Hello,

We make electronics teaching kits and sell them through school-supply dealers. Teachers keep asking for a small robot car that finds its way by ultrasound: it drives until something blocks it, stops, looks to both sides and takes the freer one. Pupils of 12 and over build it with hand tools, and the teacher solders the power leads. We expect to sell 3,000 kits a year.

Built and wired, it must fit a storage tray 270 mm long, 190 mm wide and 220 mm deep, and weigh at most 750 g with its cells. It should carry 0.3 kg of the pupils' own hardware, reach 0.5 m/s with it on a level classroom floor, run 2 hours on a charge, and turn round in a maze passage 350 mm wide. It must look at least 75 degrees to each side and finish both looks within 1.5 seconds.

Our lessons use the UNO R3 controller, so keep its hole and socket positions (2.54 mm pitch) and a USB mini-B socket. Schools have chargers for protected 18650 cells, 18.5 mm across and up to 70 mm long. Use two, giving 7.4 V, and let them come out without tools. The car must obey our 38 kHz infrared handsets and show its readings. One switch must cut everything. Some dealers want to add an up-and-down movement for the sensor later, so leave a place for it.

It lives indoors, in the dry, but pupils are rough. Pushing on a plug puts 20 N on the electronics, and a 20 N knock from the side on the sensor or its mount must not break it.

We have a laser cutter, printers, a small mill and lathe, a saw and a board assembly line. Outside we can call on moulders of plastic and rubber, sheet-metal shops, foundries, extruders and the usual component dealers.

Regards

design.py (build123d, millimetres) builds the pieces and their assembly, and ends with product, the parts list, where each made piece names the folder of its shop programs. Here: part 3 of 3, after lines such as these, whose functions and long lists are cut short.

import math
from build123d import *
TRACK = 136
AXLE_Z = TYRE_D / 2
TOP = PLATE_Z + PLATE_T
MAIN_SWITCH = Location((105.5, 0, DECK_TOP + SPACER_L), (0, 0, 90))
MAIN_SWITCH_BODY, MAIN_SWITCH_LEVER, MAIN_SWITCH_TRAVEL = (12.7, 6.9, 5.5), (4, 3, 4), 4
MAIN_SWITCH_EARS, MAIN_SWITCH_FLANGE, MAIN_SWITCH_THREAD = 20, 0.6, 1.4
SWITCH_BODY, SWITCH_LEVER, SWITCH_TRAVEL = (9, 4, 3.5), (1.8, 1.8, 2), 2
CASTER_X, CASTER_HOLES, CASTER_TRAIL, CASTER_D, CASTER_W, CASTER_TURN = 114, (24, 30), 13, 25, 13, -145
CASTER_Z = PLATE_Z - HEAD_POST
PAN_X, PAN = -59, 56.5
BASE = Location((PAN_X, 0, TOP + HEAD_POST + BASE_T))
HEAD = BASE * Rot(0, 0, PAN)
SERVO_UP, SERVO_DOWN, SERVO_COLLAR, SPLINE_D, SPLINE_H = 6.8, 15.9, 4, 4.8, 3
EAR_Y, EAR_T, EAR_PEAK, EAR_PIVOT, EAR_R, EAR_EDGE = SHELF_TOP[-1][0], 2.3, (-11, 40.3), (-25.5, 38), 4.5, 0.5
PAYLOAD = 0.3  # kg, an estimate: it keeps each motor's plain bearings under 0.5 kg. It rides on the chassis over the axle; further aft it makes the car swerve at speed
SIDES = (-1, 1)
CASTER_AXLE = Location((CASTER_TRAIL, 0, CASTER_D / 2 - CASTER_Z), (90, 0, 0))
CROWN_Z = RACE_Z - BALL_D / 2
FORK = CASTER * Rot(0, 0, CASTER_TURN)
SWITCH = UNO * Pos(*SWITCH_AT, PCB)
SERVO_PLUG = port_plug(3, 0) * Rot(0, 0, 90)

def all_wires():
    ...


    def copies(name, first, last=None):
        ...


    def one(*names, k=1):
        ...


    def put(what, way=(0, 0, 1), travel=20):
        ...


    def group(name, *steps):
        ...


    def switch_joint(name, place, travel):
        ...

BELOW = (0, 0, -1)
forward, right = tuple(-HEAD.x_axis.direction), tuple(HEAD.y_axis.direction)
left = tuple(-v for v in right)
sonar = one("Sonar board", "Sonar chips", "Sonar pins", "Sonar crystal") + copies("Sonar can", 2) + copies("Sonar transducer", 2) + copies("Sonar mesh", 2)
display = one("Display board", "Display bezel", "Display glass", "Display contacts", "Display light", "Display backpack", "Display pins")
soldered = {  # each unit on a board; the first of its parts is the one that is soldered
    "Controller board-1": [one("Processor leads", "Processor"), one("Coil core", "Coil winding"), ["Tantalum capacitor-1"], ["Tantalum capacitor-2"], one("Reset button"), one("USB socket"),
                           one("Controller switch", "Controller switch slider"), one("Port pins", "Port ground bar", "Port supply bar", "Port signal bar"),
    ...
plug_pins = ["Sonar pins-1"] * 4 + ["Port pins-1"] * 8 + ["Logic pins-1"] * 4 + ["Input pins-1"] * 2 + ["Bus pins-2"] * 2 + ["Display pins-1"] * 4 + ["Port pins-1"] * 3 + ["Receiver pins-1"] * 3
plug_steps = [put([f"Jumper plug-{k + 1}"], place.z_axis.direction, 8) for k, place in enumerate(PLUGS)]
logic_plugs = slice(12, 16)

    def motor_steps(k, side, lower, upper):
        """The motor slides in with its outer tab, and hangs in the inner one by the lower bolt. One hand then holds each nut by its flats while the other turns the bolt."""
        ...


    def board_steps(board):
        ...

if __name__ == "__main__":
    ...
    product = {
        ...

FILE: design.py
        "joins": [
            *[[f"Rim-{k}", f"Motor shaft-{k}", "press"] for k in (1, 2)],
            *[[f"{side} bracket-1", "Servo case-1", "clamp"] for side in ("Left", "Right")],
            *[[f"{side} tie-1", other, "tie"] for side in ("Left", "Right") for other in ("Sonar board-1", f"{side} bracket-1")],
            *[[parts[0], board, "solder"] for board, units in soldered.items() for parts in units],
            ["Bridge frame-1", "Driver board-1", "solder"],
            *[[bar, parts[0], "press"] for units in soldered.values() for parts in units for bar in parts if " bar-" in bar],
            # Plugs and caps push on by hand and are held by their contact springs
            *[[f"Jumper plug-{k + 1}", pins, "press"] for k, pins in enumerate(plug_pins)],
            *[[name, "Option pins-1", "press"] for name in copies("Jumper cap", 6)],
            ["Jumper cap-7", "Regulator pins-1", "press"],
            ["Servo plug-1", "Port pins-1", "press"],
            ["Plug barrel-1", "Barrel socket-1", "press"],
            *[[name, "Holder tray-1", "snap"] for name in copies("Cell", 2)],
        ],
        "joints": [
            {"name": "left wheel", "type": "hinge", "on": "frame", "moves": "left wheel", "at": [0, -TRACK / 2, AXLE_Z], "axis": [0, -1, 0]},
            {"name": "right wheel", "type": "hinge", "on": "frame", "moves": "right wheel", "at": [0, TRACK / 2, AXLE_Z], "axis": [0, -1, 0]},
            {"name": "head pan", "type": "hinge", "on": "frame", "moves": "head", "at": list((BASE * Pos(0, 0, SPLINE_H)).position), "axis": [0, 0, 1], "range": [-90 - PAN, 90 - PAN]},
            {"name": "caster swivel", "type": "hinge", "on": "frame", "moves": "caster", "at": [CASTER_X, 0, CASTER_Z + CROWN_Z], "axis": [0, 0, 1]},
            {"name": "caster roll", "type": "hinge", "on": "caster", "moves": "caster wheel", "at": list((FORK * CASTER_AXLE).position), "axis": list((FORK * CASTER_AXLE).z_axis.direction)},
            switch_joint("Controller switch", SWITCH * Pos(0, 0, SWITCH_BODY[2]), SWITCH_TRAVEL),
            switch_joint("Main switch", MAIN_SWITCH * Pos(0, 0, MAIN_SWITCH_FLANGE), MAIN_SWITCH_TRAVEL),
        ],
        "drives": [
            {"joint": "left wheel", "by": one("Gearbox", "Motor shaft"), "rated": 0.02, "peak": 0.08, "speed": 1200, "brake": False},
            {"joint": "right wheel", "by": one("Gearbox", "Motor shaft", k=2), "rated": 0.02, "peak": 0.08, "speed": 1200, "brake": False},
            {"joint": "head pan", "by": one("Servo case", "Servo output"), "rated": 0.06, "peak": 0.18, "speed": 500, "brake": False},
        ],
        "rolls": {"along": [-1, 0, 0], "wheels": [["left wheel", "Tyre-1"], ["right wheel", "Tyre-2"]]},
        "tools": [{"on": "Chassis-1", "at": [0, 0, TOP], "payload_kg": PAYLOAD}],
        "carries": [{"on": [plate], "newtons": round(9.81 * PAYLOAD)} for plate in ("Chassis-1", "Deck-1")],
        # Rails. Cells, 7.4 V, 0.8 A running and 2.7 A at most: holder, main switch (5 A) in the red lead, barrel plug, 1.1 A fuse, controller switch, diode;
        # a second pair from the plug, so also behind the main switch, to the driver's terminal and 1.5 A fuse. All fuses reset themselves. The pairs join the two boards' grounds.
        # Controller 5 V 1.2 A, from its step-down converter: processor, servo (0.7 A, port 3), sonar (15 mA, ports 8 and 9), display (30 mA, I2C), receiver (port 2).
        # Driver 5 V 40 mA, from its 78M05: bridge logic, inputs on ports 4 to 7. Motors: 5.5 to 6.5 V after the bridge's drop, 1 A each at stall, bridge A right, bridge B left, a pair each.
        # Each motor has a fuse of its own that holds 0.4 A (rated torque takes 0.36 A) and trips by 0.8 A, so a stall lasts seconds; at 0.4 A each the bridge loses 1.9 W and its sink stays near 65 C.
        # No brakes or encoders; the servo reads its own potentiometer. The main switch is the stop: it cuts wheels, servo and both boards, and nothing then draws on the cells.
        "cables": all_wires(),
        "order": [
            {"put": ["Chassis-1"]},
            put(["Motor tab-1", "Motor tab-3"], travel=35),
            *motor_steps(1, -1, lower=2, upper=1), *motor_steps(2, 1, lower=3, upper=4),
            put(copies("Short post", 4) + copies("Medium post", 4) + copies("Tall post", 3)),
            put(copies("Chassis screw", 11), BELOW),
            put(copies("Medium post", 5, 8), BELOW), put(copies("Chassis screw", 12, 15)),
            group("holder", {"put": one("Holder tray", "Holder contacts", "Holder ribbon")}, put(copies("Holder screw", 2), travel=35), put(copies("Nut", 2), BELOW)),
            put(["@holder"], travel=45), put(copies("Lock nut", 5, 6), BELOW),
            put(one("Caster plate", "Caster balls", "Caster fork", "Caster wheel"), BELOW),
            # The fork is swivelled aside for the first screw, which then goes straight in
            {"put": ["Short screw-1"], "path": [[0, 0, -6.3], [-20, -14, 0]]}, put(copies("Short screw", 2, 4), BELOW, 35),
            group("bridge", {"put": ["Heat sink-1"]}, put(one("Bridge frame", "Bridge body"), (-1, 0, 0)), put(["Short screw-11"], (-1, 0, 0))),
            group("driver", *board_steps("Driver board-1"), put(["@bridge"]), *[put([name], travel=10) for name in copies("Jumper cap", 7)]),
            put(["@driver"], travel=45), put(copies("Board screw", 4)), *plug_steps[logic_plugs],
            group("receiver", *board_steps("Receiver board-1"), put(["Receiver screw-1"]), put(["Small nut-1"], BELOW), put(["Washer-1"], BELOW)),
            put(["@receiver"]), put(["Washer-2"], BELOW), put(["Small lock nut-1"], BELOW),
            group("cage", {"put": one("Servo case", "Servo output")}, put(["Right bracket-1"], right), put(["Left bracket-1"], left), put(copies("Bracket screw", 2), left),
                  put(sonar, forward), {"put": ["Left tie-1"], "in_place": "tied"}, {"put": ["Right tie-1"], "in_place": "tied"}),
            group("pan base", {"put": ["Head base-1"]}, put(["Servo horn-1"]), put(copies("Horn screw", 2))),
            put(["@pan base"]), put(copies("Top screw", 4)), put(["@cage"]), put(["Spline screw-1"], BELOW, 30),
            group("controller", *board_steps("Controller board-1")),
            group("upper deck", {"put": ["Deck-1"]}, put(copies("Spacer", 2)), put(one("Main switch", "Main switch slider")), put(copies("Chassis screw", 16, 17), BELOW),
                  put(copies("Short post", 5, 12)), put(copies("Short screw", 5, 10), BELOW), put(["Sink guard-1"], BELOW), put(copies("Top screw", 10, 11), BELOW),
                  put(["@controller"]), put(display), put(copies("Board screw", 5, 11)), put(copies("Tall post", 4, 5), BELOW), put(copies("Top screw", 8, 9))),
            put(["@upper deck"], travel=45), put(copies("Top screw", 5, 7)),
            *[step for k, side in zip((1, 2), SIDES) for step in (group(f"wheel {k}", {"put": [f"Rim-{k}"]}, put([f"Tyre-{k}"], (0, side, 0), 30)), put([f"@wheel {k}"], (0, side, 0), 30))],
            *plug_steps[:logic_plugs.start], *plug_steps[logic_plugs.stop:], put(["Servo plug-1"], travel=8),
            *[{"put": [name], "path": [[0, 0, 13.5], [45, 0, 0]]} for name in ("Cell-2", "Cell-1")],
            put(one("Plug barrel", "Plug grip"), (0, -1, 0)),
        ],
        "show": [
            {"move": {"head pan": -PAN, "caster swivel": -CASTER_TURN}, "seconds": 0.7},
            {"move": {"roll": 220, "caster roll": 1008}, "seconds": 1.6},
            {"move": {"head pan": 85 - PAN}, "seconds": 0.7},
            {"move": {"head pan": -85 - PAN}, "seconds": 1.1},
            {"move": {"head pan": -PAN, "caster swivel": -CASTER_TURN - 180}, "seconds": 0.7},
            {"move": {"roll": 60, "caster roll": 1742}, "seconds": 1.2},
        ],
        # Loads: both motors at stall, a plug pushed onto the controller, and a knock on the head.
        "spec": {"grams": 680, "volts": 7.4, "watts": 6, "run_hours": 2,
                 "loads": [*[{"joint": f"{side} wheel", "newton_metres": 0.08} for side in ("left", "right")],
                           {"on": "Port pins-1", "newtons": 20, "way": list(BELOW), "at": list(SERVO_PLUG.position)},
                           {"on": "Right bracket-1", "newtons": 20, "way": list(left), "at": list((HEAD * Pos(EAR_PEAK[0], EAR_Y, EAR_PIVOT[1])).position)}]},
    }
